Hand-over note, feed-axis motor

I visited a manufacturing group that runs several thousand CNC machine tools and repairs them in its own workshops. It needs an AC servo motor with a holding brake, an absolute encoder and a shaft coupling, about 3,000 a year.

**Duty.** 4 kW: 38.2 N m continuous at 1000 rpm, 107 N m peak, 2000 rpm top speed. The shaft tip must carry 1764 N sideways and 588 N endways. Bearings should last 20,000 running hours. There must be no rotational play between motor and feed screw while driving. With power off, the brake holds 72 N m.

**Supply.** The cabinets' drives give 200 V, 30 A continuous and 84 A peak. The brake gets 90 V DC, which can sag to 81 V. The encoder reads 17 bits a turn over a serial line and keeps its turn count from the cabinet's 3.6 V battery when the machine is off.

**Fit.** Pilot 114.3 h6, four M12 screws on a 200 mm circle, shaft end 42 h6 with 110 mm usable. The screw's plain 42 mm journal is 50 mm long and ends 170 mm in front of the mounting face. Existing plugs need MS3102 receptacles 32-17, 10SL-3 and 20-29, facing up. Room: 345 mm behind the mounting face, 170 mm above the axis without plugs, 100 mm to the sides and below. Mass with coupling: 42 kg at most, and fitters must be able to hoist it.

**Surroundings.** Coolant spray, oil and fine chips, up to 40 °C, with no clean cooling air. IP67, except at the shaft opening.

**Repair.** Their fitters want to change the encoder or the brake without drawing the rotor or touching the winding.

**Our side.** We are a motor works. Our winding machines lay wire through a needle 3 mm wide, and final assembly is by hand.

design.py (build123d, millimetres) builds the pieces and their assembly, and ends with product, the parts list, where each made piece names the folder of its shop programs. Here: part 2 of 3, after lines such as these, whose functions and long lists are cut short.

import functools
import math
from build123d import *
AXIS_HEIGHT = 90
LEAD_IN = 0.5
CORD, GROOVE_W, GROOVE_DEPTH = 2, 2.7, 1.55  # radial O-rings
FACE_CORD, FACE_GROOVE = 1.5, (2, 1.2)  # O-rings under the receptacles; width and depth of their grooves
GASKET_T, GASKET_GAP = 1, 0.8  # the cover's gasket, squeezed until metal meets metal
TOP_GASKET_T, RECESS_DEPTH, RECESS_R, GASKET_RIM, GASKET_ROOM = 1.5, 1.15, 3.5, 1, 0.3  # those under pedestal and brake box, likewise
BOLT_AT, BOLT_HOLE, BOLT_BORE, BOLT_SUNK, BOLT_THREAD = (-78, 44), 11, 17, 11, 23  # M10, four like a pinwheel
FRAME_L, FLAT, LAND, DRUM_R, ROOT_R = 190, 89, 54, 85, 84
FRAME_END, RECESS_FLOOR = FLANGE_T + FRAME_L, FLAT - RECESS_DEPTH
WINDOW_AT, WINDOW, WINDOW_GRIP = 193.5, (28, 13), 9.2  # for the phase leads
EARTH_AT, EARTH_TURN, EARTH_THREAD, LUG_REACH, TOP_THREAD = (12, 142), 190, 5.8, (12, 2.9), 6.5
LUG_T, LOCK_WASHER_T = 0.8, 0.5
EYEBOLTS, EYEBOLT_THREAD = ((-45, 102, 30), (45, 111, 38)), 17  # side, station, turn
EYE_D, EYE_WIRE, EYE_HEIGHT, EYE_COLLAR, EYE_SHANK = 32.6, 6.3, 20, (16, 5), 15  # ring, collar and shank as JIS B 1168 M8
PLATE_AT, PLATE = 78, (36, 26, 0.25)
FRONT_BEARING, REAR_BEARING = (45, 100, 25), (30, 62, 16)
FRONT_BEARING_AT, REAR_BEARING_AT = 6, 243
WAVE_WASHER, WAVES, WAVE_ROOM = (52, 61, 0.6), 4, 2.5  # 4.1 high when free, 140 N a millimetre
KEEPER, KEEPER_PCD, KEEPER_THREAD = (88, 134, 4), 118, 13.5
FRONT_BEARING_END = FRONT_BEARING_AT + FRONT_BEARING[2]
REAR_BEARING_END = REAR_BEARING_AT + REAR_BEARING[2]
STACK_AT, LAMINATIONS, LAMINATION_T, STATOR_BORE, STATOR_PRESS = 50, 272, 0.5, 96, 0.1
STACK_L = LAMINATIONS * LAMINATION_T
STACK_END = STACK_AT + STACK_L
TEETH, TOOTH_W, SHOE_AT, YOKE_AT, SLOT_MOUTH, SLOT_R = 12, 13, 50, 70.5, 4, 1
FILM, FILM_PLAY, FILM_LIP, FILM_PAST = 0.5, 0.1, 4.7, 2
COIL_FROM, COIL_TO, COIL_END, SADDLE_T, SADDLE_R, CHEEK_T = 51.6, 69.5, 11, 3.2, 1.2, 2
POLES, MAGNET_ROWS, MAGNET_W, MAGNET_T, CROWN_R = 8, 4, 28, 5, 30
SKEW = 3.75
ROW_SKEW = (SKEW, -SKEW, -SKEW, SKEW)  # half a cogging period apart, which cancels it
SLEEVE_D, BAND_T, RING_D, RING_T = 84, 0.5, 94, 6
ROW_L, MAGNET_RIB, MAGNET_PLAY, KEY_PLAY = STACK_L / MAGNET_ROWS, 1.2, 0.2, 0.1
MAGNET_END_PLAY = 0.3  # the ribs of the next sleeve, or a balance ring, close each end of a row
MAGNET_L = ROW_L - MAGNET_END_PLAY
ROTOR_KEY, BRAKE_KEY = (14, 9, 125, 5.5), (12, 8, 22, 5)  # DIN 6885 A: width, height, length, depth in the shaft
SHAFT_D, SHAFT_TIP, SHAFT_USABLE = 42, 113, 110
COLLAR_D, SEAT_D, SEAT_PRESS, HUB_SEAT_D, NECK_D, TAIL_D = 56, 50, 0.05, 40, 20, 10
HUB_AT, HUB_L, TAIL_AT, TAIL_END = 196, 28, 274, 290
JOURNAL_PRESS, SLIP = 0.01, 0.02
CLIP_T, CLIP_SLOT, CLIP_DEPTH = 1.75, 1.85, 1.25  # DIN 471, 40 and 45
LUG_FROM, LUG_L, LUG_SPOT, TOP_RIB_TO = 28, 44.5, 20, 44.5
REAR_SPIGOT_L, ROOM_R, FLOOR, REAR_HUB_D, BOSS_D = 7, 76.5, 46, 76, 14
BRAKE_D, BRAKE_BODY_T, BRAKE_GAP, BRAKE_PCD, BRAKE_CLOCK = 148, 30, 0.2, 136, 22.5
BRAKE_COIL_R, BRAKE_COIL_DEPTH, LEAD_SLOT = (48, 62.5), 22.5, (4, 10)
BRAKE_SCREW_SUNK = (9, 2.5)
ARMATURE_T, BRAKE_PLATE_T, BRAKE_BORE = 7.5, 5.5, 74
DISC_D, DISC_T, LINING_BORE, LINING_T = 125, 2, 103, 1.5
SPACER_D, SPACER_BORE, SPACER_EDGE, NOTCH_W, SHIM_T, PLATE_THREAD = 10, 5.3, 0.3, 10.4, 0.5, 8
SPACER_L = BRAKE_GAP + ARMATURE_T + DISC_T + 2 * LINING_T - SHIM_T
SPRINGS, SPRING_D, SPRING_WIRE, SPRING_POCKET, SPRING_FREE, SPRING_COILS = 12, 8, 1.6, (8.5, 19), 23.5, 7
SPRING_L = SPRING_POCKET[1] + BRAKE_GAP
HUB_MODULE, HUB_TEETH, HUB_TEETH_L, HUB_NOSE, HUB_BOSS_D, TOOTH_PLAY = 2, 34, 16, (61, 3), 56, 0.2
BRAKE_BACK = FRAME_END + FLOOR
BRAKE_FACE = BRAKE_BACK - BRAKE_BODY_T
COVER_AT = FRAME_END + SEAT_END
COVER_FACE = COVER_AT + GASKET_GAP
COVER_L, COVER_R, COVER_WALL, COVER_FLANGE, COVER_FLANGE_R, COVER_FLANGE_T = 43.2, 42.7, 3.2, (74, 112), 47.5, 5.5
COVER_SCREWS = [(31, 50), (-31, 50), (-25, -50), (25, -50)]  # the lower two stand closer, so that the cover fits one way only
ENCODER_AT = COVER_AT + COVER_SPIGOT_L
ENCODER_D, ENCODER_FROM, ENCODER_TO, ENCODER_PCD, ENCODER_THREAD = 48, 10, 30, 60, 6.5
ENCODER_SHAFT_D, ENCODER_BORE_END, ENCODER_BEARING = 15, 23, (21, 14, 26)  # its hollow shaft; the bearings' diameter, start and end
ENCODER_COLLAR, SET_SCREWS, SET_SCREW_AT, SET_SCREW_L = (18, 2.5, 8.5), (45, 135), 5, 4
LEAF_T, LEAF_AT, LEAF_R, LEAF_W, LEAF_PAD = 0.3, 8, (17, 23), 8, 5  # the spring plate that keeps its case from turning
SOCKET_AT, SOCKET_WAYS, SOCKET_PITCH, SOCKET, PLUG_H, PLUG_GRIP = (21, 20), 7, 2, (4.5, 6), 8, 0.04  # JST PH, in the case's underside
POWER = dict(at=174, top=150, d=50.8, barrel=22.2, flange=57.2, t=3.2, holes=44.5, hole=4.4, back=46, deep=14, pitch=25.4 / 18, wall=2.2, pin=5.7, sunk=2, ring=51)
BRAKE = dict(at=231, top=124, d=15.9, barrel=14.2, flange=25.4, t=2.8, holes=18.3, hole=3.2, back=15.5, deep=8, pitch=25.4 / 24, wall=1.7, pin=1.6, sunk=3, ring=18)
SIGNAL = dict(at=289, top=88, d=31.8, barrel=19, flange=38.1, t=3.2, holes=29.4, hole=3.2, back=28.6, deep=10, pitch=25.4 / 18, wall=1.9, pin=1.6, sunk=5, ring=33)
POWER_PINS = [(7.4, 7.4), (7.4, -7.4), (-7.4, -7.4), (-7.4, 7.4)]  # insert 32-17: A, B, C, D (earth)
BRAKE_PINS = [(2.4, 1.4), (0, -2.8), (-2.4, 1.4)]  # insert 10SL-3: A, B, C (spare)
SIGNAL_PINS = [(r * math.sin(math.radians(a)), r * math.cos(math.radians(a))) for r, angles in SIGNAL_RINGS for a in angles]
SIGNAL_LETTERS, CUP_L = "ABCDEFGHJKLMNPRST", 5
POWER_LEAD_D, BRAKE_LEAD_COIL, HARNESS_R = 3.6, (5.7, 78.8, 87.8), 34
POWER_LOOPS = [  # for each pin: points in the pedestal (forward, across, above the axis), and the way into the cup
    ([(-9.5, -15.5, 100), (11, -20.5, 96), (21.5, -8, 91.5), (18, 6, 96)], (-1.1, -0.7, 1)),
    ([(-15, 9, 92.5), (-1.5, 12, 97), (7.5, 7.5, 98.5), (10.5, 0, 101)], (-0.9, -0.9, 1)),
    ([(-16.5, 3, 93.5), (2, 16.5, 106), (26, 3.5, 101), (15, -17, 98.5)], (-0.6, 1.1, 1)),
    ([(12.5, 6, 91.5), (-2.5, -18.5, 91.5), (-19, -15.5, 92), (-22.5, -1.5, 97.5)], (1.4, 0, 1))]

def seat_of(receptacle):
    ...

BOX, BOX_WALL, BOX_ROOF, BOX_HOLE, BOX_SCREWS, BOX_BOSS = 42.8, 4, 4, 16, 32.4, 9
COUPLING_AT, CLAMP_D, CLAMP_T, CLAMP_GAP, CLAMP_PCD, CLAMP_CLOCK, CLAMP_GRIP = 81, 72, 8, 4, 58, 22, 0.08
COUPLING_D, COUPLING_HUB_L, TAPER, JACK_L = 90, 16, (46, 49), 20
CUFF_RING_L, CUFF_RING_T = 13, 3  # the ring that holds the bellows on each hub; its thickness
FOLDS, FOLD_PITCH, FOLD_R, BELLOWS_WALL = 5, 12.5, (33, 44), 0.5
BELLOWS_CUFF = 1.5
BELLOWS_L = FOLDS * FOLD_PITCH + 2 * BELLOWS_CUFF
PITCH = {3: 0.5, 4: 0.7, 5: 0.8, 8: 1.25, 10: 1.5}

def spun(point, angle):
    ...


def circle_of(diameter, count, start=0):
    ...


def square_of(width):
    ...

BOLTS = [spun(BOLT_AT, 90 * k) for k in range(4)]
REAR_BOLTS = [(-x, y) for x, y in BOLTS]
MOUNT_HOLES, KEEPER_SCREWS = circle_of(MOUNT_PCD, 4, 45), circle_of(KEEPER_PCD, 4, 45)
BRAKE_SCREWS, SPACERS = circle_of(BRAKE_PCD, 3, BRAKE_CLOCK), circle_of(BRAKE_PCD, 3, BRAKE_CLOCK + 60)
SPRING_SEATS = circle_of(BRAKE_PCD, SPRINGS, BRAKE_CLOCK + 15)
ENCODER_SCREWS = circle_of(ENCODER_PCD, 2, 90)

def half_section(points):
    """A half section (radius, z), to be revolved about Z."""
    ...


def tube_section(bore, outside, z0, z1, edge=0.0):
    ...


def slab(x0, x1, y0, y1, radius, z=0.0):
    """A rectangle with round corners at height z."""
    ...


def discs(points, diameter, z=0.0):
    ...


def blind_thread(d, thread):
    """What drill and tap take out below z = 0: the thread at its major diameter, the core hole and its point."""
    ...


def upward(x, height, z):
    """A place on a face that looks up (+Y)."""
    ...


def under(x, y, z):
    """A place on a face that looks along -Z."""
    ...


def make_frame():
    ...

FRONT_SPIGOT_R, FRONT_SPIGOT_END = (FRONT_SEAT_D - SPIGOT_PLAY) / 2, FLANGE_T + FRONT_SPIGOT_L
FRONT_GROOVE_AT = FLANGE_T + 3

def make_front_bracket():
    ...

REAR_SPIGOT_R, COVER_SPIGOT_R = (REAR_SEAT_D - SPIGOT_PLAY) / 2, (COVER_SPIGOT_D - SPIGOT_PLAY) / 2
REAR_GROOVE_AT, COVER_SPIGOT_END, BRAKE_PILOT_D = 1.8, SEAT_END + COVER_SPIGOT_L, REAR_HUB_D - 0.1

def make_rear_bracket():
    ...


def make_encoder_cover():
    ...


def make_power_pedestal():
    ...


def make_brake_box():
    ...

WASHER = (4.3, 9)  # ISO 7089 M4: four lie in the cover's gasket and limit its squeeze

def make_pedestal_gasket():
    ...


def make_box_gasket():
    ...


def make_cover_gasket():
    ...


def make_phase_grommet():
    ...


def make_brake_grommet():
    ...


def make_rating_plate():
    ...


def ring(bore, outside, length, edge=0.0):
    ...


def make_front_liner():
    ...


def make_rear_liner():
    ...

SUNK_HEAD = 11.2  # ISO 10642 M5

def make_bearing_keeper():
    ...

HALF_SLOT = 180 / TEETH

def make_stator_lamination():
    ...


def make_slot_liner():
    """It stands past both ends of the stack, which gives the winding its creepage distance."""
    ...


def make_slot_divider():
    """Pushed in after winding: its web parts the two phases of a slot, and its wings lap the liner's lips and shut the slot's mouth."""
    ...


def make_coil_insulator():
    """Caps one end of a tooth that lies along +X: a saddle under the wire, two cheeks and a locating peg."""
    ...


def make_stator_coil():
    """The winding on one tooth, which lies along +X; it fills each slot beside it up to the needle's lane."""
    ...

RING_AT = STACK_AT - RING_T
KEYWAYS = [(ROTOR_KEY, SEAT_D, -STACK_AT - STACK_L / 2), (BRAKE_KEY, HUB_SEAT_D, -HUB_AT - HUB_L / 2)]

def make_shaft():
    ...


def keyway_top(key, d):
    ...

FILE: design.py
def sleeve_section(bore):
    """Ribs between the magnets' beds. The beds lie off the keyway by the skew, so a sleeve that is turned over skews its row the other way."""
    with BuildSketch() as sketch:
        Circle(SLEEVE_D / 2 + MAGNET_RIB)
        with PolarLocations(SLEEVE_D / 2, POLES, SKEW):
            Rectangle(2 * MAGNET_T, MAGNET_W + MAGNET_PLAY, mode=Mode.SUBTRACT)
        Circle(SLEEVE_D / 2)
        Circle(bore / 2, mode=Mode.SUBTRACT)
        RectangleRounded(keyway_top(ROTOR_KEY, SEAT_D), ROTOR_KEY[0] + KEY_PLAY, 0.3, align=(Align.MIN, Align.CENTER), mode=Mode.SUBTRACT)
    return sketch.sketch


def make_rotor_sleeve():
    r = SEAT_D / 2
    with BuildPart() as part:
        extrude(sleeve_section(SEAT_D), ROW_L)
        for z, way in ((0, 1), (ROW_L, -1)):
            revolve(half_section([(0, z), (r + LEAD_IN, z), (r - LEAD_IN, z + 2 * way * LEAD_IN), (0, z + 2 * way * LEAD_IN)]), Axis.Z, mode=Mode.SUBTRACT)
    return part.part


def make_balance_ring():
    return ring(SEAT_D, RING_D, RING_T, LEAD_IN)


def make_magnet():
    """An arc on the sleeve, about +X, crowned for a smooth voltage."""
    with BuildPart() as part:
        with BuildSketch():
            with Locations((SLEEVE_D / 2 + MAGNET_T - CROWN_R, 0)):
                Circle(CROWN_R)
            Rectangle(SLEEVE_D, MAGNET_W, align=(Align.MIN, Align.CENTER), mode=Mode.INTERSECT)
            Circle(SLEEVE_D / 2, mode=Mode.SUBTRACT)
        extrude(amount=MAGNET_L)
    return part.part


def make_rotor_band():
    return ring(SLEEVE_D + 2 * MAGNET_T, SLEEVE_D + 2 * (MAGNET_T + BAND_T), STACK_L + 2 * RING_T)


# ---------------------------------------------------------------- brake

def make_brake_body():
    """The magnet's pot; its pole faces look along +Z."""
    with BuildPart() as part:
        revolve(tube_section(REAR_HUB_D, BRAKE_D, 0, BRAKE_BODY_T, LEAD_IN), Axis.Z)
        revolve(tube_section(2 * BRAKE_COIL_R[0], 2 * BRAKE_COIL_R[1], BRAKE_BODY_T - BRAKE_COIL_DEPTH, BRAKE_BODY_T), Axis.Z, mode=Mode.SUBTRACT)
        extrude(discs(SPRING_SEATS, SPRING_POCKET[0], BRAKE_BODY_T), -SPRING_POCKET[1], mode=Mode.SUBTRACT)
        with Locations(*[(x, y, BRAKE_BODY_T) for x, y in BRAKE_SCREWS]):
            CounterBoreHole(5.5 / 2, BRAKE_SCREW_SUNK[0] / 2, BRAKE_SCREW_SUNK[1])
        with Locations(*[(x, y, BRAKE_BODY_T) for x, y in SPACERS]):
            add(blind_thread(5, PLATE_THREAD), mode=Mode.SUBTRACT)
        with Locations((0, BRAKE_PCD / 2, BRAKE_BODY_T)):
            Box(LEAD_SLOT[0], 20, 2 * LEAD_SLOT[1], mode=Mode.SUBTRACT)
    return part.part


def make_brake_coil():
    return ring(2 * BRAKE_COIL_R[0] + 0.4, 2 * BRAKE_COIL_R[1] - 0.4, BRAKE_COIL_DEPTH - 0.7)


def notched_ring(notches, start):
    with BuildSketch() as sketch:
        Circle(BRAKE_D / 2)
        Circle(BRAKE_BORE / 2, mode=Mode.SUBTRACT)
        with PolarLocations(BRAKE_PCD / 2 + NOTCH_W / 2, notches, start):
            SlotOverall(2 * NOTCH_W, NOTCH_W, mode=Mode.SUBTRACT)
    return sketch.sketch


def make_brake_armature():
    """Three notches slide on the spacers; three clear the heads of the body's screws."""
    with BuildPart() as part:
        extrude(notched_ring(6, BRAKE_CLOCK), ARMATURE_T)
    return part.part


def make_brake_plate():
    with BuildPart() as part:
        extrude(notched_ring(3, BRAKE_CLOCK), BRAKE_PLATE_T)
        extrude(discs(SPACERS, 5.5), BRAKE_PLATE_T, mode=Mode.SUBTRACT)
    return part.part


def make_brake_spacer():
    with BuildPart() as part:
        Cylinder(SPACER_D / 2, SPACER_L, align=(Align.CENTER, Align.CENTER, Align.MIN))
        chamfer(part.edges().filter_by(GeomType.CIRCLE), SPACER_EDGE)
        Hole(SPACER_BORE / 2)
    return part.part


def make_brake_spring():
    return ring(SPRING_D - 2 * SPRING_WIRE, SPRING_D, SPRING_L)


def toothed(root, tip, play):
    """Involute teeth of 20 degrees between two radii, thicker by play on each flank."""
    pitch = HUB_MODULE * HUB_TEETH / 2
    base = pitch * math.cos(math.radians(20))

    def involute(r):
        a = math.acos(min(base / r, 1))
        return math.tan(a) - a

    def flank(r, side, centre):
        return polar(r, centre + side * math.degrees(math.pi / 2 / HUB_TEETH + play / pitch + involute(pitch) - involute(r)))

    with BuildSketch() as sketch:
        with BuildLine():
            for k in range(HUB_TEETH):
                a, b = 360 * k / HUB_TEETH, 360 * (k + 1) / HUB_TEETH
                ThreePointArc(flank(root, -1, a), flank(pitch, -1, a), flank(tip, -1, a))
                ThreePointArc(flank(tip, -1, a), polar(tip, a), flank(tip, 1, a))
                ThreePointArc(flank(tip, 1, a), flank(pitch, 1, a), flank(root, 1, a))
                ThreePointArc(flank(root, 1, a), polar(root, (a + b) / 2), flank(root, -1, b))
        make_face()
    return sketch.sketch


HUB_TIP_R = HUB_MODULE * (HUB_TEETH / 2 + 1)


def make_brake_hub():
    """The teeth end in a cone, which centres the friction disc as the rear bracket goes on."""
    nose, past = HUB_NOSE[0] / 2, 2 * HUB_TIP_R - HUB_NOSE[0] / 2
    with BuildPart() as part:
        extrude(toothed(HUB_TIP_R - 2.25 * HUB_MODULE, HUB_TIP_R, 0), HUB_TEETH_L)
        revolve(half_section([(nose, 0), (past, 0), (past, 2 * HUB_NOSE[1])]), Axis.Z, mode=Mode.SUBTRACT)
        r = HUB_BOSS_D / 2
        revolve(half_section([(0, HUB_TEETH_L), (r, HUB_TEETH_L), (r, HUB_L - LEAD_IN), (r - LEAD_IN, HUB_L), (0, HUB_L)]), Axis.Z)
        r = HUB_SEAT_D / 2
        revolve(half_section([(0, 0), (r + LEAD_IN, 0), (r, LEAD_IN), (r, HUB_L - 1), (r + 1, HUB_L), (0, HUB_L)]), Axis.Z, mode=Mode.SUBTRACT)
        Box(keyway_top(BRAKE_KEY, HUB_SEAT_D), BRAKE_KEY[0], HUB_L, align=(Align.MIN, Align.CENTER, Align.MIN), mode=Mode.SUBTRACT)
    return part.part


def make_brake_disc():
    with BuildPart() as part:
        extrude(discs([(0, 0)], DISC_D), DISC_T)
        extrude(toothed(HUB_TIP_R - 1.8 * HUB_MODULE, HUB_TIP_R + 0.5, TOOTH_PLAY), DISC_T, dir=(0, 0, 1), mode=Mode.SUBTRACT)
    return part.part


def make_brake_lining():
    return ring(LINING_BORE, DISC_D, LINING_T)


# ---------------------------------------------------------------- encoder

SOCKET_W = (SOCKET_WAYS + 1) * SOCKET_PITCH - 0.1
SOCKET_PLACE = Location((0, -SOCKET_AT[0], SOCKET_AT[1]), (90, 0, 90))


def encoder_shaft(play=0.0):
    """The half section of the encoder's hollow shaft with its bearings, inside the case."""
    r, (d, start, end) = ENCODER_SHAFT_D / 2 + play, ENCODER_BEARING
    return [(r, ENCODER_COLLAR[2]), (r, start - play), (d / 2 + play, start - play), (d / 2 + play, end + play), (0, end + play)]


def make_encoder_case():
    """It holds lamp, code disc, receiver and board, aligned by its maker; two pads carry the spring plate, and a keyed header takes the harness."""
    with BuildPart() as part:
        extrude(discs([(0, 0)], ENCODER_D, ENCODER_FROM), ENCODER_TO - ENCODER_FROM)
        chamfer(part.edges().filter_by(GeomType.CIRCLE), LEAD_IN)
        extrude(discs(circle_of(sum(LEAF_R), 2), LEAF_PAD, LEAF_AT + LEAF_T), ENCODER_FROM - LEAF_AT - LEAF_T)
        revolve(half_section([(0, ENCODER_COLLAR[2]), *encoder_shaft(0.05)]), Axis.Z, mode=Mode.SUBTRACT)
        with Locations(SOCKET_PLACE):
            Box(SOCKET_W, *SOCKET, align=(Align.CENTER, Align.CENTER, Align.MIN))
            with Locations((0, 0, 1.5)):
                Box(SOCKET_W - 1, SOCKET[0] - 1, SOCKET[1], align=(Align.CENTER, Align.CENTER, Align.MIN), mode=Mode.SUBTRACT)
                Box(1.2, SOCKET[0] / 2, SOCKET[1], align=(Align.CENTER, Align.MIN, Align.MIN), mode=Mode.SUBTRACT)
    return part.part


def make_encoder_spring_plate():
    """A ring, riveted to the case's pads, with two cranked legs: stiff against turning, soft along the shaft."""
    knee = ENCODER_D / 2 + 1.5
    with BuildPart() as part:
        revolve(tube_section(2 * LEAF_R[0], 2 * LEAF_R[1], LEAF_AT, LEAF_AT + LEAF_T), Axis.Z)
        with BuildSketch(Plane.YZ):
            Polygon((LEAF_R[0] + 1, LEAF_AT), (knee, LEAF_AT), (knee, 0), (ENCODER_PCD / 2 + LEAF_W / 2, 0), (ENCODER_PCD / 2 + LEAF_W / 2, LEAF_T),
                    (knee + LEAF_T, LEAF_T), (knee + LEAF_T, LEAF_AT + LEAF_T), (LEAF_R[0] + 1, LEAF_AT + LEAF_T), align=None)
            mirror(about=Plane.YZ)
        extrude(amount=LEAF_W / 2, both=True)
        extrude(discs(ENCODER_SCREWS, 3.4), LEAF_T, mode=Mode.SUBTRACT)
    return part.part


def make_encoder_hub():
    """The hollow shaft. It takes the tail wherever that ends, and has room to spare at both ends."""
    (d, start, end), bore = ENCODER_COLLAR, TAIL_D / 2
    with BuildPart() as part:
        revolve(half_section([(0, ENCODER_BORE_END), (bore, ENCODER_BORE_END), (bore, start + LEAD_IN), (bore + LEAD_IN, start), (d / 2, start), (d / 2, end), *encoder_shaft()]), Axis.Z)
        with Locations(*[Rot(0, 0, angle - 90) * upward(0, 0, SET_SCREW_AT) for angle in SET_SCREWS]):
            Cylinder(1.5, d, align=(Align.CENTER, Align.CENTER, Align.MIN), mode=Mode.SUBTRACT)
    return part.part


def make_harness_plug():
    with BuildPart() as part:
        with Locations((0, 0, 1.5)):
            Box(SOCKET_W - 1 + PLUG_GRIP, SOCKET[0] - 1, PLUG_H - 1.5, align=(Align.CENTER, Align.CENTER, Align.MIN))
            Box(1.2, SOCKET[0] / 2, PLUG_H - 1.5, align=(Align.CENTER, Align.MIN, Align.MIN))
        with Locations((0, 0, PLUG_H - 1)):
            Box(SOCKET_W, SOCKET[0], 1, align=(Align.CENTER, Align.CENTER, Align.MIN))
    return part.part


# ---------------------------------------------------------------- bought parts

def make_receptacle(size, pins):
    """Shell and insert of a box receptacle, seated on z = 0, with its key toward +Y."""
    r, t, top, pitch = size["d"] / 2, size["t"], size["t"] + size["barrel"], size["pitch"]
    bore, root = r - size["wall"], r - 0.55 * pitch
    turns = int((size["barrel"] - 4.5) / pitch)
    thread = [p for k in range(turns) for p in ((root, top - 1.5 - k * pitch), (r, top - 1.5 - (k + 0.5) * pitch))]
    with BuildPart() as part:
        extrude(slab(-size["flange"] / 2, size["flange"] / 2, -size["flange"] / 2, size["flange"] / 2, (size["flange"] - size["holes"]) * 0.4), t)
        revolve(half_section([(0, -size["deep"]), (0, t + 2), (bore, t + 2), (bore, top), (root, top), *thread, (root, top - 1.5 - turns * pitch), (root, t),
                         (size["back"] / 2 - 1, t), (size["back"] / 2 - 1, 0), (size["back"] / 2, 0), (size["back"] / 2, -size["deep"])]), Axis.Z)
        extrude(discs([(0, 0)], 2 * root), t)
        with Locations((0, bore, t)):
            Box(1.6, 2.4, size["barrel"] - 1.5, align=(Align.CENTER, Align.CENTER, Align.MIN))
        extrude(discs(square_of(size["holes"]), size["hole"]), t, mode=Mode.SUBTRACT)
        with Locations(*pins):
            add(make_pin(size), mode=Mode.SUBTRACT)
    return part.part


def make_pin(size):
    """A contact with its solder cup and the collar that holds it in the insert, in its receptacle's coordinates."""
    r, low = size["pin"] / 2, -size["deep"] - CUP_L
    with BuildPart() as part:
        extrude(discs([(0, 0)], 2 * r, low), size["t"] + size["barrel"] - size["sunk"] - low)
        fillet(part.edges().sort_by(Axis.Z)[-1], 0.9 * r)
        Cylinder(1.5 * r, 2)
    return part.part


def make_eyebolt():
    r, h = EYE_COLLAR[0] / 2, EYE_COLLAR[1]
    with BuildPart() as part:
        revolve(half_section([(0, -EYE_SHANK), (3.4, -EYE_SHANK), (4, 0.6 - EYE_SHANK), (4, 0), (r, 0), (r, h - 1), (r - 1, h), (r - 4, h + 2), (0, h + 2)]), Axis.Z)
        with Locations(Location((0, 0, EYE_HEIGHT), (90, 0, 0))):
            Torus((EYE_D - EYE_WIRE) / 2, EYE_WIRE / 2)
    return part.part


def make_earth_lug():
    with BuildPart() as part:
        extrude(discs([(0, 0)], 9), LUG_T)
        extrude(slab(0, 9, -2.5, 2.5, 0.5), LUG_T)
        with BuildSketch(Plane.YZ.offset(LUG_REACH[0] / 2)):
            with Locations((0, LUG_REACH[1])):
                Circle(LUG_REACH[1] - 0.1)
        extrude(amount=LUG_REACH[0] / 2)
        Hole(4.3 / 2)
    return part.part


def ball_track(bearing, play=0.0):
    bore, outside, width = bearing
    with BuildPart() as part:
        with Locations((0, 0, width / 2)):
            Torus((bore + outside) / 4, 0.3 * (outside - bore) / 2 + play)
    return part.part


def make_inner_ring(bearing):
    bore, outside, width = bearing
    with BuildPart() as part:
        revolve(tube_section(bore, bore + 0.32 * (outside - bore), 0, width, 1), Axis.Z)
        add(ball_track(bearing, 0.05), mode=Mode.SUBTRACT)
    return part.part


def make_outer_ring(bearing):
    bore, outside, width = bearing
    r, a, b = outside / 2, bore / 2 + 0.16 * (outside - bore) + 0.2, outside / 2 - 0.13 * (outside - bore)
    with BuildPart() as part:
        revolve(half_section([(a, 0.8), (b, 0.8), (b, 0), (r - 1, 0), (r, 1), (r, width - 1), (r - 1, width), (b, width), (b, width - 0.8), (a, width - 0.8)]), Axis.Z)
        add(ball_track(bearing))
    return part.part


def make_wave_washer():
    (*sizes, t), steps = WAVE_WASHER, 12 * WAVES
    rise = WAVE_ROOM - t + 0.2
    waves = [[(*polar(d / 2, 360 * k / steps), rise / 2 * (1 - math.cos(2 * math.pi * WAVES * k / steps)) - 0.1) for k in range(steps)] for d in sizes]
    with BuildPart() as part:
        add(Solid.extrude(Face.make_surface_from_curves(*[Edge.make_spline(wave, periodic=True) for wave in waves]), (0, 0, t)))
    return part.part


def make_circlip(d):
    groove = d / 2 - CLIP_DEPTH
    with BuildPart() as part:
        with BuildSketch():
            with Locations((0, -0.9)):
                Circle(groove + 3.7)
            with Locations((4, groove + 3.3), (-4, groove + 3.3)):
                Circle(3.2)
                Circle(1.25, mode=Mode.SUBTRACT)
            Circle(groove, mode=Mode.SUBTRACT)
            Rectangle(2, d, align=(Align.CENTER, Align.MIN), mode=Mode.SUBTRACT)
        extrude(amount=CLIP_T)
    return part.part


def make_key(key):
    with BuildPart() as part:
        with BuildSketch():
            SlotOverall(key[2], key[0], rotation=90)
        extrude(amount=key[1])
    return part.part


def o_ring_bore(spigot_r):
    return round(2 * (spigot_r - GROOVE_DEPTH))


def make_o_ring(bore, cord):
    with BuildPart() as part:
        Torus((bore + cord) / 2, cord / 2)
    return part.part


def shank(d, length):
    tip = min(0.12 * d, 0.6)
    return [(0, -length), (d / 2 - tip, -length), (d / 2, tip - length)]


def hexagon(across, z):
    with BuildSketch(Plane.XY.offset(z)) as sketch:
        RegularPolygon(across / 2, 6, major_radius=False)
    return sketch.sketch


def make_cap_screw(d, length):
    head, key = {4: (7, 3), 5: (8.5, 4), 10: (16, 8)}[d]
    with BuildPart() as part:
        revolve(half_section([*shank(d, length), (d / 2, 0), (head / 2, 0), (head / 2, 0.9 * d), (head / 2 - 0.1 * d, d), (0, d)]), Axis.Z)
        extrude(hexagon(key, 0.45 * d), d, mode=Mode.SUBTRACT)
    return part.part


def make_pan_screw(d, length):
    head, high = {3: (5.6, 2.4), 4: (8, 3.1)}[d]
    with BuildPart() as part:
        revolve(half_section([*shank(d, length), (d / 2, 0), (head / 2, 0), (head / 2, high), (0, high)]), Axis.Z)
        fillet(part.edges().filter_by(GeomType.CIRCLE).sort_by(Axis.Z)[-1], 0.55 * high)
        for plane in (Plane.XZ, Plane.YZ):
            with BuildSketch(plane):
                Polygon((-0.1 * d, 0.4 * high), (0.1 * d, 0.4 * high), (0.55 * d, high), (-0.55 * d, high), align=None)
            extrude(amount=0.12 * d, both=True, mode=Mode.SUBTRACT)
    return part.part


def make_sunk_screw(length):
    with BuildPart() as part:
        revolve(half_section([*shank(5, length), (2.5, 2.5 - SUNK_HEAD / 2), (SUNK_HEAD / 2, 0), (0, 0)]), Axis.Z)
        extrude(hexagon(3, -2.2), 3, mode=Mode.SUBTRACT)
    return part.part


def make_button_screw(length):
    with BuildPart() as part:
        revolve(half_section([*shank(5, length), (2.5, 0), (4.75, 0), (4.75, 0.5), (3.8, 1.8), (2.3, 2.75), (0, 2.75)]), Axis.Z)
        extrude(hexagon(3, 0.8), 3, mode=Mode.SUBTRACT)
    return part.part


def make_hex_bolt(length):
    with BuildPart() as part:
        extrude(hexagon(8, 0), 3.5)
        revolve(half_section([(4, 3.5), (5, 2.9), (5, 3.5)]), Axis.Z, mode=Mode.SUBTRACT)
        revolve(half_section([*shank(5, length), (2.5, 0), (0, 0)]), Axis.Z)
    return part.part


def make_set_screw(length):
    with BuildPart() as part:
        revolve(half_section([*shank(3, length), (1.5, 0), (0, 0)]), Axis.Z)
        extrude(hexagon(1.5, -1.5), 2, mode=Mode.SUBTRACT)
    return part.part


CLAMP_SCREWS = circle_of(CLAMP_PCD, 6, CLAMP_CLOCK)
CLAMP_REACH = CLAMP_T + CLAMP_GAP


def make_clamp_sleeve():
    """A slit taper sleeve. Its six screws push on the hub, draw the taper into it and so close the sleeve on the shaft."""
    end, bore = CLAMP_REACH + COUPLING_HUB_L, (SHAFT_D - CLAMP_GRIP) / 2
    with BuildPart() as part:
        revolve(half_section([(SHAFT_D / 2 + LEAD_IN, 0), (CLAMP_D / 2 - 0.5, 0), (CLAMP_D / 2, 0.5), (CLAMP_D / 2, CLAMP_T - 0.5), (CLAMP_D / 2 - 0.5, CLAMP_T), (TAPER[0] / 2, CLAMP_T),
                         (TAPER[0] / 2, CLAMP_REACH), (TAPER[1] / 2, end), (bore, end), (bore, LEAD_IN)]), Axis.Z)
        extrude(discs(CLAMP_SCREWS, 5), CLAMP_T, mode=Mode.SUBTRACT)
        with Locations(Rot(0, 0, CLAMP_CLOCK - 90)):
            Box(CLAMP_D, 1.5, end, align=(Align.MIN, Align.CENTER, Align.MIN), mode=Mode.SUBTRACT)  # slit
    return part.part


def make_coupling_hub():
    r, length = COUPLING_D / 2, COUPLING_HUB_L
    step = length - CUFF_RING_L
    with BuildPart() as part:
        revolve(half_section([(TAPER[0] / 2, 0), (r - 1.5, 0), (r - 0.5, 1), (r - 0.5, step), (r - CUFF_RING_T, step), (r - CUFF_RING_T, length), (TAPER[1] / 2, length)]), Axis.Z)
    return part.part


def make_coupling_ring():
    return ring(COUPLING_D - 2 * CUFF_RING_T, COUPLING_D, CUFF_RING_L, LEAD_IN)


def make_bellows():
    crest, w = 0.3 * FOLD_PITCH, BELLOWS_WALL
    valley = FOLD_PITCH / 2 - crest
    with BuildPart() as part:
        with BuildSketch(Plane.XZ):
            with BuildLine():
                for inset in (0, w):
                    low, high = FOLD_R[0] - inset, FOLD_R[1] - inset
                    points = [(low, 0)]
                    for z in (BELLOWS_CUFF + (k + 0.5) * FOLD_PITCH for k in range(FOLDS)):
                        points += [(low, z - crest + inset), (high, z - crest + inset), (high, z + crest - inset), (low, z + crest - inset)]
                    radii = [valley + inset - 0.05, crest - inset - 0.05, crest - inset - 0.05, valley + inset - 0.05] * FOLDS
                    FilletPolyline(*points, (low, BELLOWS_L), radius=radii)
                for z in (0, BELLOWS_L):
                    Line((FOLD_R[0], z), (FOLD_R[0] - w, z))
            make_face()
        revolve(axis=Axis.Z)
    return part.part


# ---------------------------------------------------------------- places

def ahead(station, x=0.0, y=0.0, turn=0.0):
    """On the motor's axis, Z toward the shaft's tip and Y up."""
    return Pos(-station, 0, AXIS_HEIGHT) * Location(Plane.YZ) * Location((x, y, 0), turn)


def astern(station, x=0.0, y=0.0, turn=0.0):
    """On the motor's axis, Z toward the encoder and Y up."""
    return ahead(station) * Rot(0, 180, 0) * Location((x, y, 0), turn)


def on_top(station, height, x=0.0, y=0.0, turn=0.0):
    return Location((x - station, y, AXIS_HEIGHT + height), turn)


if __name__ == "__main__":
    lamination, slot_liner, insulator, coil, magnet = make_stator_lamination(), make_slot_liner(), make_coil_insulator(), make_stator_coil(), make_magnet()
    divider, sleeve, coupling_ring = make_slot_divider(), make_rotor_sleeve(), make_coupling_ring()
    balance_ring, spring, spacer, lining = make_balance_ring(), make_brake_spring(), make_brake_spacer(), make_brake_lining()
    eyebolt, clamp_sleeve, coupling_hub, coupling_screw = make_eyebolt(), make_clamp_sleeve(), make_coupling_hub(), make_hex_bolt(JACK_L)
    front_bolt, rear_bolt, keeper_screw = make_cap_screw(10, 25), make_cap_screw(10, 65), make_sunk_screw(16)
    brake_screw, plate_screw, cover_screw, set_screw = make_cap_screw(5, 35), make_button_screw(25), make_cap_screw(4, 14), make_set_screw(SET_SCREW_L)
    pedestal_screw, box_screw, small_screw, encoder_screw = make_pan_screw(4, 45), make_pan_screw(3, 25), make_pan_screw(3, 8), make_pan_screw(3, 6)
    power_pin, brake_pin, signal_pin = make_pin(POWER), make_pin(BRAKE), make_pin(SIGNAL)
    shim, washer = ring(5.1, SPACER_D, SHIM_T), ring(*WASHER, GASKET_GAP)
    sheets = [STACK_AT + k * LAMINATION_T for k in range(LAMINATIONS)]
    magnet_places = [(STACK_AT + row * ROW_L + MAGNET_END_PLAY / 2, 360 * k / POLES + skew) for row, skew in enumerate(ROW_SKEW) for k in range(POLES)]
    tooth_angles = [60 + 360 * k / TEETH for k in range(TEETH)]
    disc_back = BRAKE_FACE - BRAKE_GAP - ARMATURE_T
    plate_back = BRAKE_FACE - SPACER_L - SHIM_T
    coupling_end = COUPLING_AT + 2 * (CLAMP_REACH + COUPLING_HUB_L) + BELLOWS_L
    squeeze, top_squeeze = (GASKET_T - GASKET_GAP) / 2, (TOP_GASKET_T - RECESS_DEPTH) / 2
    standing = JACK_L - CLAMP_REACH
    earth_lug = on_top(EARTH_AT[1], RECESS_FLOOR, y=EARTH_AT[0], turn=EARTH_TURN)

    assembly = Compound(children=[
        ahead(FRAME_END) * make_frame(),  # Frame-1
        ahead(0) * make_front_bracket(),  # Front bracket-1
        astern(FRAME_END) * make_rear_bracket(),  # Rear bracket-1
        astern(COVER_FACE) * make_encoder_cover(),  # Encoder cover-1

        *[ahead(BOLT_SUNK, x, y) * front_bolt for x, y in BOLTS],  # Front bolt
        *[astern(FRAME_END + LUG_L, x, y) * rear_bolt for x, y in REAR_BOLTS],  # Rear bolt
        *[astern(COVER_FACE + COVER_FLANGE_T, x, y) * cover_screw for x, y in COVER_SCREWS],  # Cover screw
        ahead(FRONT_GROOVE_AT + GROOVE_W / 2) * make_o_ring(o_ring_bore(FRONT_SPIGOT_R), CORD),  # Front O-ring-1
        ahead(FRAME_END - REAR_GROOVE_AT - GROOVE_W / 2) * make_o_ring(o_ring_bore(REAR_SPIGOT_R), CORD),  # Rear O-ring-1
        astern(COVER_AT - squeeze) * make_cover_gasket(),  # Cover gasket-1
        *[astern(COVER_AT, x, y) * washer for x, y in COVER_SCREWS],  # Gasket washer
        astern(FRONT_BEARING_AT) * make_front_liner(),  # Front liner-1
        astern(REAR_BEARING_AT) * make_rear_liner(),  # Rear liner-1
        astern(FRONT_BEARING_AT) * make_outer_ring(FRONT_BEARING),  # Front bearing outer ring-1
        astern(FRONT_BEARING_AT) * make_inner_ring(FRONT_BEARING),  # Front bearing inner ring-1
        astern(REAR_BEARING_AT) * make_outer_ring(REAR_BEARING),  # Rear bearing outer ring-1
        astern(REAR_BEARING_AT) * make_inner_ring(REAR_BEARING),  # Rear bearing inner ring-1
        astern(FRONT_BEARING_END) * make_bearing_keeper(),  # Bearing keeper-1
        *[astern(FRONT_BEARING_END + KEEPER[2], x, y) * keeper_screw for x, y in KEEPER_SCREWS],  # Keeper screw
        astern(REAR_BEARING_END) * make_wave_washer(),  # Wave washer-1
        *[astern(station) * lamination for station in sheets],  # Stator lamination
        *[ahead(STACK_END + FILM_PAST, turn=a + HALF_SLOT) * slot_liner for a in tooth_angles],  # Slot liner
        *[place * insulator for place in (*[ahead(STACK_AT, turn=a) for a in tooth_angles], *[astern(STACK_END, turn=180 - a) for a in tooth_angles])],  # Coil insulator
        *[ahead(STACK_AT + STACK_L / 2, turn=a) * coil for a in tooth_angles],  # Stator coil
        *[ahead(STACK_END + FILM_PAST, turn=a + HALF_SLOT) * divider for a in tooth_angles],  # Slot divider
        ahead(0) * make_shaft(),  # Shaft-1
        ahead(FRONT_BEARING_AT) * make_circlip(FRONT_BEARING[0]),  # Bearing circlip-1
        ahead(0) * upward(0, SEAT_D / 2 - ROTOR_KEY[3], KEYWAYS[0][2]) * make_key(ROTOR_KEY),  # Rotor key-1
        *[(astern(STACK_AT + row * ROW_L, turn=90) if skew > 0 else ahead(STACK_AT + (row + 1) * ROW_L, turn=90)) * sleeve for row, skew in enumerate(ROW_SKEW)],  # Rotor sleeve
        *[astern(station) * balance_ring for station in (RING_AT, STACK_END)],  # Balance ring
        *[astern(station, turn=turn) * magnet for station, turn in magnet_places],  # Magnet
        astern(RING_AT) * make_rotor_band(),  # Rotor band-1
        ahead(0) * upward(0, HUB_SEAT_D / 2 - BRAKE_KEY[3], KEYWAYS[1][2]) * make_key(BRAKE_KEY),  # Brake key-1
        ahead(HUB_AT + HUB_L, turn=90) * make_brake_hub(),  # Brake hub-1
        astern(HUB_AT + HUB_L, turn=180) * make_circlip(HUB_SEAT_D),  # Hub circlip-1
        ahead(BRAKE_BACK) * make_brake_body(),  # Brake body-1
        ahead(BRAKE_FACE + BRAKE_COIL_DEPTH) * make_brake_coil(),  # Brake coil-1
        *[ahead(BRAKE_FACE + SPRING_POCKET[1], x, y) * spring for x, y in SPRING_SEATS],  # Brake spring
        ahead(BRAKE_FACE - BRAKE_GAP) * make_brake_armature(),  # Brake armature-1
        ahead(disc_back - LINING_T, turn=90) * make_brake_disc(),  # Brake disc-1
        *[ahead(station) * lining for station in (disc_back, plate_back + LINING_T)],  # Brake lining
        *[ahead(BRAKE_FACE, x, y) * spacer for x, y in SPACERS],  # Brake spacer
        *[astern(plate_back, -x, y) * shim for x, y in SPACERS],  # Brake shim
        ahead(plate_back) * make_brake_plate(),  # Brake plate-1
        *[ahead(plate_back - BRAKE_PLATE_T, x, y) * plate_screw for x, y in SPACERS],  # Brake plate screw
        *[ahead(BRAKE_FACE + BRAKE_SCREW_SUNK[1], x, y) * brake_screw for x, y in BRAKE_SCREWS],  # Brake screw
        astern(ENCODER_AT) * make_encoder_case(),  # Encoder case-1
        astern(ENCODER_AT) * make_encoder_spring_plate(),  # Encoder spring plate-1
        astern(ENCODER_AT) * make_encoder_hub(),  # Encoder hub-1
        *[astern(ENCODER_AT + LEAF_T, x, y) * encoder_screw for x, y in ENCODER_SCREWS],  # Encoder screw
        *[astern(ENCODER_AT, turn=a - 90) * upward(0, (TAIL_D - SLIP) / 2 + SET_SCREW_L, SET_SCREW_AT) * set_screw for a in SET_SCREWS],  # Hub set screw
        astern(ENCODER_AT) * SOCKET_PLACE * make_harness_plug(),  # Harness plug-1
        earth_lug * make_earth_lug(),  # Earth lug-1
        earth_lug * Pos(0, 0, LUG_T) * ring(*WASHER, LOCK_WASHER_T),  # Earth washer-1
        earth_lug * Pos(0, 0, LUG_T + LOCK_WASHER_T) * make_pan_screw(4, 6),  # Earth screw-1
        on_top(WINDOW_AT, RECESS_FLOOR, turn=90) * make_phase_grommet(),  # Phase grommet-1
        on_top(POWER["at"], RECESS_FLOOR - top_squeeze) * make_pedestal_gasket(),  # Pedestal gasket-1
        on_top(POWER["at"], FLAT) * make_power_pedestal(),  # Power pedestal-1
        on_top(POWER["at"], seat_of(POWER) - FACE_GROOVE[1] / 2) * make_o_ring(POWER["ring"], FACE_CORD),  # Power O-ring-1
        on_top(POWER["at"], seat_of(POWER)) * make_receptacle(POWER, POWER_PINS),  # Power receptacle-1
        *[on_top(POWER["at"], seat_of(POWER), x, y) * power_pin for x, y in POWER_PINS],  # Power pin
        *[on_top(POWER["at"], seat_of(POWER) + POWER["t"], x, y, 30) * pedestal_screw for x, y in square_of(POWER["holes"])],  # Pedestal screw
        on_top(BRAKE["at"], RECESS_FLOOR) * make_brake_grommet(),  # Brake grommet-1
        on_top(BRAKE["at"], RECESS_FLOOR - top_squeeze) * make_box_gasket(),  # Box gasket-1
        on_top(BRAKE["at"], FLAT) * make_brake_box(),  # Brake box-1
        *[on_top(BRAKE["at"], seat_of(BRAKE), x, y, 30) * box_screw for x, y in square_of(BOX_SCREWS)],  # Box screw
        on_top(BRAKE["at"], seat_of(BRAKE) - FACE_GROOVE[1] / 2) * make_o_ring(BRAKE["ring"], FACE_CORD),  # Brake O-ring-1
        on_top(BRAKE["at"], seat_of(BRAKE)) * make_receptacle(BRAKE, BRAKE_PINS),  # Brake receptacle-1
        *[on_top(BRAKE["at"], seat_of(BRAKE), x, y) * brake_pin for x, y in BRAKE_PINS],  # Brake pin
        on_top(SIGNAL["at"], seat_of(SIGNAL) - FACE_GROOVE[1] / 2) * make_o_ring(SIGNAL["ring"], FACE_CORD),  # Encoder O-ring-1
        on_top(SIGNAL["at"], seat_of(SIGNAL)) * make_receptacle(SIGNAL, SIGNAL_PINS),  # Encoder receptacle-1
        *[on_top(SIGNAL["at"], seat_of(SIGNAL), x, y) * signal_pin for x, y in SIGNAL_PINS],  # Encoder pin
        *[on_top(size["at"], seat_of(size) + size["t"], x, y, 30) * small_screw for size in (BRAKE, SIGNAL) for x, y in square_of(size["holes"])],  # Receptacle screw
        *[on_top(station, FLAT, y=side, turn=turn) * eyebolt for side, station, turn in EYEBOLTS],  # Eyebolt
        on_top(PLATE_AT, FLAT) * make_rating_plate(),  # Rating plate-1
        *[place * clamp_sleeve for place in (ahead(-COUPLING_AT), astern(-coupling_end))],  # Coupling sleeve
        *[place * coupling_hub for place in (ahead(-COUPLING_AT - CLAMP_REACH), astern(CLAMP_REACH - coupling_end))],  # Coupling hub
        *[end * Pos(0, 0, CLAMP_REACH + COUPLING_HUB_L - CUFF_RING_L) * coupling_ring for end in (ahead(-COUPLING_AT), astern(-coupling_end))],  # Coupling ring
        ahead(-COUPLING_AT - CLAMP_REACH - COUPLING_HUB_L) * make_bellows(),  # Coupling bellows-1
        *[end * under(x, y, -standing) * coupling_screw for end in (ahead(-COUPLING_AT), astern(-coupling_end)) for x, y in CLAMP_SCREWS],  # Coupling screw
    ])

    def copies(piece, count, first=1):
        return [f"{piece}-{k}" for k in range(first, first + count)]

    def made(folder, material, finish):
        return {"folder": folder, "material": material, "finish": finish}

    def bought(name, material, finish, **more):
        return {"bought": name, "material": material, "finish": finish, **more}

    def thread(d, start, end, male=False):
        return {"male": male, "d": d, "pitch": PITCH[d], "from": list(start), "to": list(end)}

    def fit(d, z, size, position=None):
        return {"at": [0, d / 2, z], "size": size, **({"position": position} if position else {})}

    def flat(at, place):
        return {"at": list(at), "place": place}

    def put(names, way=None, travel=30, **more):
        return {"put": [names] if isinstance(names, str) else names, **({"from": list(way), "travel": travel} if way else {}), **more}

    def each(names, way, travel):
        return [put(name, way, travel) for name in names]

    def radial(angle):
        return (0, *polar(1, angle))

    def point(place):
        return [round(v, 2) for v in place.position]

    def wire(d, finish, *through):
        return {"d": d, "finish": finish, "through": [["housing", point(place), [round(v, 3) for v in Vector(way).normalized()]] for place, way in through]}

    def round_the_end(r, angle, station, rise=0.0):
        """A point of a lead that runs round behind the coils, and its direction."""
        return ahead(station, *polar(r, angle)), (rise, *polar(1, angle + 90))

    def cup(size, pin):
        return on_top(size["at"], seat_of(size) - size["deep"] - CUP_L, *pin)

    def laid(d, finish, first, places, last):
        """A lead that leaves along first, runs smoothly through the places and arrives along last."""
        chords = [(b.position - a.position).normalized() for a, b in zip(places, places[1:])]
        return wire(d, finish, *zip(places, [first, *[a + b for a, b in zip(chords, chords[1:])], last or chords[-1]]))

    def power_loop(finish, start, first, pin):
        loop, last = POWER_LOOPS[pin]
        return laid(POWER_LEAD_D, finish, first, [start, *[on_top(POWER["at"], height, x, y) for x, y, height in loop], cup(POWER, POWER_PINS[pin])], last)

    def phase_lead(side, pin):
        """From one of the three top coils, through the grommet, and in a loop to its pin."""
        lean = (0.3, -0.05 * side, 1)
        tail = wire(POWER_LEAD_D, "white plastic", (ahead(WINDOW_AT + 1.5, *spun((COIL_TO, 14 * side), 90 - 30 * side)), (0, -side, 1 - 0.4 * abs(side))))
        lead = power_loop("white plastic", ahead(WINDOW_AT + 0.5, 7 * side, ROOT_R), lean, pin)
        return {**lead, "through": tail["through"] + lead["through"]}

    def brake_lead(side, pin):
        """From the coil, out through the body's slot, and coiled in the grommet."""
        start, radius, low, high = 160 + 90 * side, *BRAKE_LEAD_COIL
        turn = [on_top(BRAKE["at"], low + (high - low) * k / 3, *polar(radius, start + 90 * k)) for k in range(4)]
        places = [on_top(BRAKE["at"], BRAKE_COIL_R[1] - 0.2, 1.2 + 3 * side), on_top(BRAKE["at"], BRAKE_D / 2 - 2.4, *polar(1.5, start - 90)), *turn, cup(BRAKE, pin)]
        return laid(0.95, "blue plastic", UP, places, None)

    def signal_lead(way, pin):
        """From one way of the harness plug, half round the encoder's case, and up to its pin."""
        station, bend = ENCODER_AT + SOCKET_AT[1] + ((SOCKET_WAYS - 1) / 2 - way) * SOCKET_PITCH, HARNESS_R - SOCKET_AT[0] - PLUG_H
        return wire(1.1, "grey plastic", (ahead(station, 0, -SOCKET_AT[0] - PLUG_H), DOWN), (ahead(station, bend, -HARNESS_R), (0, 1, 0)),
                    *[round_the_end(HARNESS_R - 1, angle, station) for angle in (-45, 0, 45)], (cup(SIGNAL, SIGNAL_PINS[pin]), UP))

    FRONT, REAR, UP, DOWN = (1, 0, 0), (-1, 0, 0), (0, 0, 1), (0, 0, -1)
    BLACK, STEEL, GOLD = "#1d1d1f paint", "steel", "#b5a45c zinc steel"
    COUPLING = "metal bellows coupling 200 N m, 90 mm, with taper clamp sleeves for 42 mm"
    ENCODER = "absolute optical encoder, 17 bits a turn and 16 bits of turns, 48 mm, with bearings, hollow shaft 10 mm and spring plate for 0.5 mm of end float; 5 V 0.15 A, RS-485, backup 3.6 V 0.1 mA"
    RECEPTACLE = {"Power": "MS3102A32-17P receptacle, 4 pins of size 4, 80 A, conductive black shell", "Brake": "MS3102A10SL-3P receptacle, 3 pins", "Encoder": "MS3102A20-29P receptacle, 17 pins"}
    stack, magnets = copies("Stator lamination", LAMINATIONS), copies("Magnet", POLES * MAGNET_ROWS)
    coils, liners, insulators = copies("Stator coil", TEETH), copies("Slot liner", TEETH), copies("Coil insulator", 2 * TEETH)
    dividers, sleeves, encoder = copies("Slot divider", TEETH), copies("Rotor sleeve", MAGNET_ROWS), ["Encoder case-1", "Encoder spring plate-1", "Encoder hub-1"]
    coupling = [*copies("Coupling sleeve", 2), *copies("Coupling hub", 2), *copies("Coupling ring", 2), "Coupling bellows-1", *copies("Coupling screw", 12)]
    coil_end = STACK_END + COIL_END

    # Supply: the drive, the brake's rectifier, the battery and the stop circuit are in the machine's cabinet; the stop circuit cuts the drive and the brake's 90 V.
    # The cabinet also has the fuses, the brake's surge suppressor and, in the drive, the overload protection.
    # Motor: 3 x 200 V from the drive, 30 A rated, 84 A peak, on power pins A, B, C; leads of 5.3 mm2; four coils a phase in parallel, star connected; D is earth.
    # Warm, it gives 1.4 N m an ampere, and 107 N m at 84 A; cold, it generates 185 V at 2000 rpm. All covers and receptacles are screwed to the earthed frame on machined faces that are left bare.
    # Brake: 90 V DC, 0.29 A from the rectifier and its relay, on brake pins A and B; leads of 0.2 mm2.
    # Its springs press with 1.88 kN on a radius of 57, which holds 90 N m at the linings' static friction of 0.42, and 75 N m at 0.35.
    # At 110 C and 81 V the coil pulls with 3.0 kN across a gap of 0.25, and across a worn one of 0.4 with 1.83 kN, against springs that then give 1.79.
    # Encoder: 5 V, 0.15 A from the drive on pins H and G, RS-485 data on C and D, 3.6 V battery on T and S, frame on J; leads of 0.2 mm2. The battery only counts turns while the 5 V is off.
    # The jumpers: three rings join the coils' starts, phase by phase, and one joins all their ends.
    cables = [
        *[wire(3.4, "white silicone", round_the_end(r, a + 6, coil_end - 0.5, -0.6), round_the_end(r, a + 25, coil_end + 3), round_the_end(r, a + 45, coil_end + 3), round_the_end(r, a + 65, coil_end + 3),
               round_the_end(r, a + 84, coil_end - 0.5, 0.6)) for r, a in ((54 + 4 * (k % 3), tooth_angles[k]) for k in range(TEETH - 3))],
        *[wire(2.2, "white silicone", round_the_end(66.5, a + 4, coil_end - 0.5, -0.5), round_the_end(66.5, a + 15, coil_end + 2), round_the_end(66.5, a + 26, coil_end - 0.5, 0.5)) for a in tooth_angles[:-1]],
        phase_lead(-1, 0), phase_lead(1, 1), phase_lead(0, 2),
        power_loop("green plastic", earth_lug * Pos(LUG_REACH[0], 0, LUG_REACH[1]), (*polar(1, EARTH_TURN), 0), 3),
        brake_lead(-1, BRAKE_PINS[0]), brake_lead(1, BRAKE_PINS[1]),
        *[signal_lead(way, SIGNAL_LETTERS.index(letter)) for way, letter in enumerate("HGTSCDJ")],
    ]

    product = {
        "name": "AC servo motor 4 kW with holding brake and absolute encoder",
        "yearly": 3000,
        "part_of": "CNC machine feed axis", "stands": False, "mounted": ["Front bracket-1"],
        "pieces": {
            "Frame": made("frame", "aluminium 6063-T6", BLACK),
            "Front bracket": made("front_bracket", "aluminium A356", BLACK),
            "Rear bracket": made("rear_bracket", "aluminium A356", BLACK),
            "Encoder cover": made("encoder_cover", "aluminium A380", BLACK),
            "Power pedestal": made("power_pedestal", "aluminium A380", BLACK),
            "Brake box": made("brake_box", "aluminium A380", BLACK),
            "Pedestal gasket": made("pedestal_gasket", "rubber NBR", "black rubber"),
            "Box gasket": made("box_gasket", "rubber NBR", "black rubber"),
            "Cover gasket": made("cover_gasket", "rubber NBR", "black rubber"),
            "Phase grommet": made("phase_grommet", "silicone", "black rubber"),
            "Brake grommet": made("brake_grommet", "silicone", "black rubber"),
            "Rating plate": made("rating_plate", "PET", "#d5d8d0 plastic"),
            "Front liner": made("front_liner", "steel C45", STEEL),
            "Rear liner": made("rear_liner", "steel C45", STEEL),
            "Bearing keeper": made("bearing_keeper", "structural steel S355", "zinc steel"),
            "Stator lamination": made("stator_lamination", "electrical steel M400-50A", STEEL),
            "Slot liner": made("slot_liner", "PPSU", "#efe6c8 plastic"),
            "Slot divider": made("slot_divider", "PPSU", "#d9b96a plastic"),
            "Coil insulator": made("coil_insulator", "PPS-GF40", "#cdb98a plastic"),
            "Shaft": made("shaft", "steel C45", STEEL),
            "Rotor sleeve": made("rotor_sleeve", "sintered steel", STEEL),
            "Balance ring": made("balance_ring", "stainless steel 303", "stainless steel"),
            "Brake body": made("brake_body", "mild steel S235", "zinc steel"),
            "Brake armature": made("brake_armature", "mild steel S235", STEEL),
            "Brake plate": made("brake_plate", "mild steel S235", STEEL),
            "Brake spacer": made("brake_spacer", "stainless steel 303", "stainless steel"),
            "Brake spring": made("brake_spring", "spring steel", "blackened steel"),
            "Brake hub": made("brake_hub", "steel C45", STEEL),
            "Brake disc": made("brake_disc", "structural steel S355", STEEL),
            "Brake lining": made("brake_lining", "bakelite", "#5a4632 plastic"),
            "Stator coil": bought("enamelled copper wire 1.2 mm class H grade 2, 64 turns needle-wound on the tooth in six layers: stator winding 200 V 30 A", "copper", "copper", grams=220),
            "Magnet": bought(f"NdFeB arc magnet N42SH {MAGNET_W} x {MAGNET_T} x {MAGNET_L:g}, ground to 0.05, nickel plated", "NdFeB", "nickel", grams=33),
            "Rotor band": bought("aramid cord (roving), wound on the rotor and set in epoxy", "aramid cord", "#c9a93a plastic", grams=30),
            "Brake coil": bought("enamelled copper wire 0.28 mm, 3150 turns, 306 ohm, potted: coil of the 72 N m brake, 90 V DC 26 W", "copper", "copper", grams=630),
            "Front bearing outer ring": bought("ball bearing 6309-2RS C3, 45 x 100 x 25", "bearing steel 100Cr6", STEEL, grams=610),
            "Front bearing inner ring": bought("ball bearing 6309-2RS C3, 45 x 100 x 25", "bearing steel 100Cr6", STEEL, grams=220),
            "Rear bearing outer ring": bought("ball bearing 6206-2RS C3, 30 x 62 x 16", "bearing steel 100Cr6", STEEL, grams=140),
            "Rear bearing inner ring": bought("ball bearing 6206-2RS C3, 30 x 62 x 16", "bearing steel 100Cr6", STEEL, grams=60),
            "Wave washer": bought("wave washer 61 x 52 x 0.6, 4 waves, free height 4.1, 220 N at 2.5: bearing preload spring", "spring steel", "blackened steel", flexible=True),
            "Bearing circlip": bought("circlip DIN 471 45 x 1.75", "spring steel", "blackened steel", flexible=True),
            "Hub circlip": bought("circlip DIN 471 40 x 1.75", "spring steel", "blackened steel", flexible=True),
            "Rotor key": bought("parallel key DIN 6885 A 14 x 9 x 125", "steel C45", STEEL),
            "Brake key": bought("parallel key DIN 6885 A 12 x 8 x 22", "steel C45", STEEL),
            "Brake shim": bought("shim ring DIN 988 5 x 10, picked from 0.2 to 0.8 thick to set the brake's gap", "steel DC01", STEEL),
            "Front O-ring": {"bought": f"ORING {o_ring_bore(FRONT_SPIGOT_R)}x{CORD}", "material": "rubber NBR"},
            "Rear O-ring": {"bought": f"ORING {o_ring_bore(REAR_SPIGOT_R)}x{CORD}", "material": "rubber NBR"},
            "Front bolt": {"bought": "ISO4762 M10x25 thread lock", "finish": "blackened steel"},
            "Rear bolt": {"bought": "ISO4762 M10x65 thread lock", "finish": "#3a3a38 paint"},
            "Cover screw": {"bought": "ISO4762 M4x14 thread lock", "finish": BLACK},
            "Keeper screw": {"bought": "ISO10642 M5x16 thread lock"},
            "Brake screw": {"bought": "ISO4762 M5x35 thread lock"},
            "Brake plate screw": {"bought": "ISO7380 M5x25 thread lock"},
            "Encoder screw": {"bought": "ISO7045 M3x6 thread lock"},
            "Hub set screw": {"bought": "ISO4026 M3x4 thread lock"},
            "Gasket washer": {"bought": "ISO7089 M4"},
            "Earth washer": {"bought": "DIN137 M4"},
            "Earth screw": {"bought": "ISO7045 M4x6"},
            "Pedestal screw": {"bought": "ISO7045 M4x45 thread lock", "finish": GOLD},
            "Box screw": {"bought": "ISO7045 M3x25 thread lock", "finish": GOLD},
            "Receptacle screw": {"bought": "ISO7045 M3x8 thread lock", "finish": "#8a8a80 zinc steel"},
            "Earth lug": bought("crimp ring terminal R5.5-4 for the earth lead", "copper", "tin"),
            "Eyebolt": bought("lifting eyebolt M8 x 15, ring 32.6 x 20", "steel C45", "#8c8255 zinc steel", threads=[thread(8, (0, 0, 0), (0, 0, -EYE_SHANK), True)]),
            "Encoder case": bought(ENCODER, "aluminium", "#26262a paint", grams=85),
            "Encoder spring plate": bought(ENCODER, "stainless spring steel 301", "stainless steel", flexible=True),
            "Encoder hub": bought(ENCODER, "stainless steel 303", "stainless steel", grams=30,
                                  threads=[thread(3, (*polar(ENCODER_COLLAR[0] / 2, a), SET_SCREW_AT), (*polar(TAIL_D / 2, a), SET_SCREW_AT)) for a in SET_SCREWS]),
            "Harness plug": bought("JST PHR-7 keyed plug with crimp contacts", "PA6", "white plastic"),
            **{f"{kind} receptacle": bought(RECEPTACLE[kind], "aluminium", "#222224 paint", grams=grams) for kind, grams in (("Power", 95), ("Brake", 12), ("Encoder", 35))},
            **{f"{kind} pin": bought(RECEPTACLE[kind], "brass", "silver") for kind in RECEPTACLE},
            **{f"{kind} O-ring": {"bought": f"ORING {size['ring']}x{FACE_CORD}", "material": "rubber NBR"} for kind, size in zip(RECEPTACLE, (POWER, BRAKE, SIGNAL))},
            "Coupling sleeve": bought(COUPLING, "steel C45", STEEL),
            "Coupling hub": bought(COUPLING, "steel C45", STEEL),
            "Coupling ring": bought(COUPLING, "steel C45", "blackened steel"),
            "Coupling bellows": bought(COUPLING, "stainless steel 304", "stainless steel"),
            "Coupling screw": bought(COUPLING, "steel C45", "blackened steel"),
        },
        "bodies": {
            "housing": ["Frame-1"],
            # The friction disc also floats along the hub's teeth, by half of the brake's gap
            "rotor": ["Shaft-1", "Front bearing inner ring-1", "Rear bearing inner ring-1", "Bearing circlip-1", "Rotor key-1", *sleeves, *copies("Balance ring", 2), *magnets, "Rotor band-1",
                      "Brake key-1", "Brake hub-1", "Hub circlip-1", "Brake disc-1", *copies("Brake lining", 2), "Encoder hub-1", *copies("Hub set screw", 2), *coupling],
            "armature": ["Brake armature-1"],
        },
        "joins": [
            # A bonded shrink fit: the frame, at 170 C, goes over the stack, which is at 140 C and coated with epoxy, and both cure at 140 C. The epoxy fills the hot gap,
            # so the cold frame grips with 0.22, whatever the tolerances, and with 0.07 when it is at 110 C and the stack at 120 C. At 107 N m the film's shear is 0.03 MPa.
            [stack[0], "Frame-1", "press"], [stack[-1], "Frame-1", "press"], [stack[LAMINATIONS // 2], "Frame-1", "glue"],
            *[[a, b, "glue"] for a, b in zip(stack, stack[1:])],  # bonding varnish
            *[[liner, coil, "glue"] for liner, coil in zip(liners, coils)],  # impregnating varnish, which also bonds each liner to its slot and its other coil
            *[[divider, coil, "glue"] for divider, coil in zip(dividers, coils)],
            *[[insulator, coil, "glue"] for insulator, coil in zip(insulators, 2 * coils)],
            *[[insulator, stack[0 if k < TEETH else -1], "glue"] for k, insulator in enumerate(insulators)],
            ["Front liner-1", "Front bracket-1", "press"], ["Rear liner-1", "Rear bracket-1", "press"],
            ["Front bearing inner ring-1", "Shaft-1", "press"], ["Rear bearing inner ring-1", "Shaft-1", "press"],
            *[[name, "Shaft-1", "press"] for name in sleeves], ["Balance ring-1", "Shaft-1", "press"], ["Balance ring-2", "Shaft-1", "press"],
            *[[magnet, sleeves[k // POLES], "glue"] for k, magnet in enumerate(magnets)],
            ["Rotor band-1", "Balance ring-1", "glue"], ["Rotor band-1", "Balance ring-2", "glue"],  # its epoxy also fills the room round the magnets
            ["Brake lining-1", "Brake disc-1", "glue"], ["Brake lining-2", "Brake disc-1", "glue"], ["Brake coil-1", "Brake body-1", "glue"],
            ["Harness plug-1", "Encoder case-1", "press"],  # a friction lock that comes apart by hand
            ["Rating plate-1", "Frame-1", "glue"], ["Coupling sleeve-1", "Shaft-1", "clamp"], *[["Coupling bellows-1", hub, "weld"] for hub in copies("Coupling hub", 2)],
        ],
        "joints": [
            {"name": "shaft", "type": "hinge", "on": "housing", "moves": "rotor", "at": [0, 0, AXIS_HEIGHT], "axis": FRONT, "after": {"brake": BRAKE_GAP}},
            {"name": "brake", "type": "slide", "on": "housing", "moves": "armature", "at": [BRAKE_GAP - BRAKE_FACE, 0, AXIS_HEIGHT], "axis": REAR, "range": [0, BRAKE_GAP]},
        ],
        "stops": [{"joint": "brake", "at": 0, "between": ["Brake armature-1", "Brake lining-1"]}, {"joint": "brake", "at": BRAKE_GAP, "between": ["Brake armature-1", "Brake body-1"]}],
        "springs": [{"copy": name, "from": ["housing", point(ahead(BRAKE_FACE + SPRING_POCKET[1], x, y))], "to": ["armature", point(ahead(BRAKE_FACE - BRAKE_GAP, x, y))]}
                    for name, (x, y) in zip(copies("Brake spring", SPRINGS), SPRING_SEATS)],
        "drives": [{"joint": "shaft", "by": ["Stator coil-1", "Rotor sleeve-1"], "rated": 38.2, "peak": 107, "speed": 12000, "brake": True}],
        "tools": [{"on": "Shaft-1", "at": [SHAFT_TIP, 0, AXIS_HEIGHT], "payload_kg": 180}],
        "cables": cables,
        # Leads are soldered or crimped as their pieces go in. The magnets are bonded unmagnetised, and the rotor is magnetised once it is banded.
        # The brake's gap is measured and shimmed on the bench, where its disc is centred on a mandrel and left clamped by the springs.
        # The rear bracket is slid on while the shaft is turned, until the teeth engage; its bolts go in only when it is home.
        # The encoder is screwed to its seat, and its zero is set to the magnets; only then are its set screws tightened, so its spring plate lies unstrained.
        # The coupling goes on slack and is then tightened
        "order": [
            {"group": "stator", "steps": [
                put(stack[0]), *each(stack[1:], REAR, 5),
                put(liners, REAR, STACK_L + 10), put(insulators[:TEETH], FRONT, 10), put(insulators[TEETH:], REAR, 10), put(coils, in_place="wound"), put(dividers, REAR, STACK_L + 20)]},
            {"group": "rotor", "steps": [
                put("Shaft-1"), put("Balance ring-1", REAR, 250), put("Rotor key-1", UP), *each(sleeves, REAR, 250),
                *[put(name, radial(180 - turn), 15) for name, (_, turn) in zip(magnets, magnet_places)],
                put("Balance ring-2", REAR, 110), put("Rotor band-1", in_place="wound"),
                put("Bearing keeper-1", FRONT, 160), put(["Front bearing outer ring-1", "Front bearing inner ring-1"], FRONT, 160), put("Bearing circlip-1", FRONT, 130),
                {"group": "front bracket", "steps": [put("Front bracket-1"), put("Front liner-1", REAR), put("Front O-ring-1", REAR)]},
                put("@front bracket", FRONT, 160), put(copies("Keeper screw", 4), REAR, 20)]},
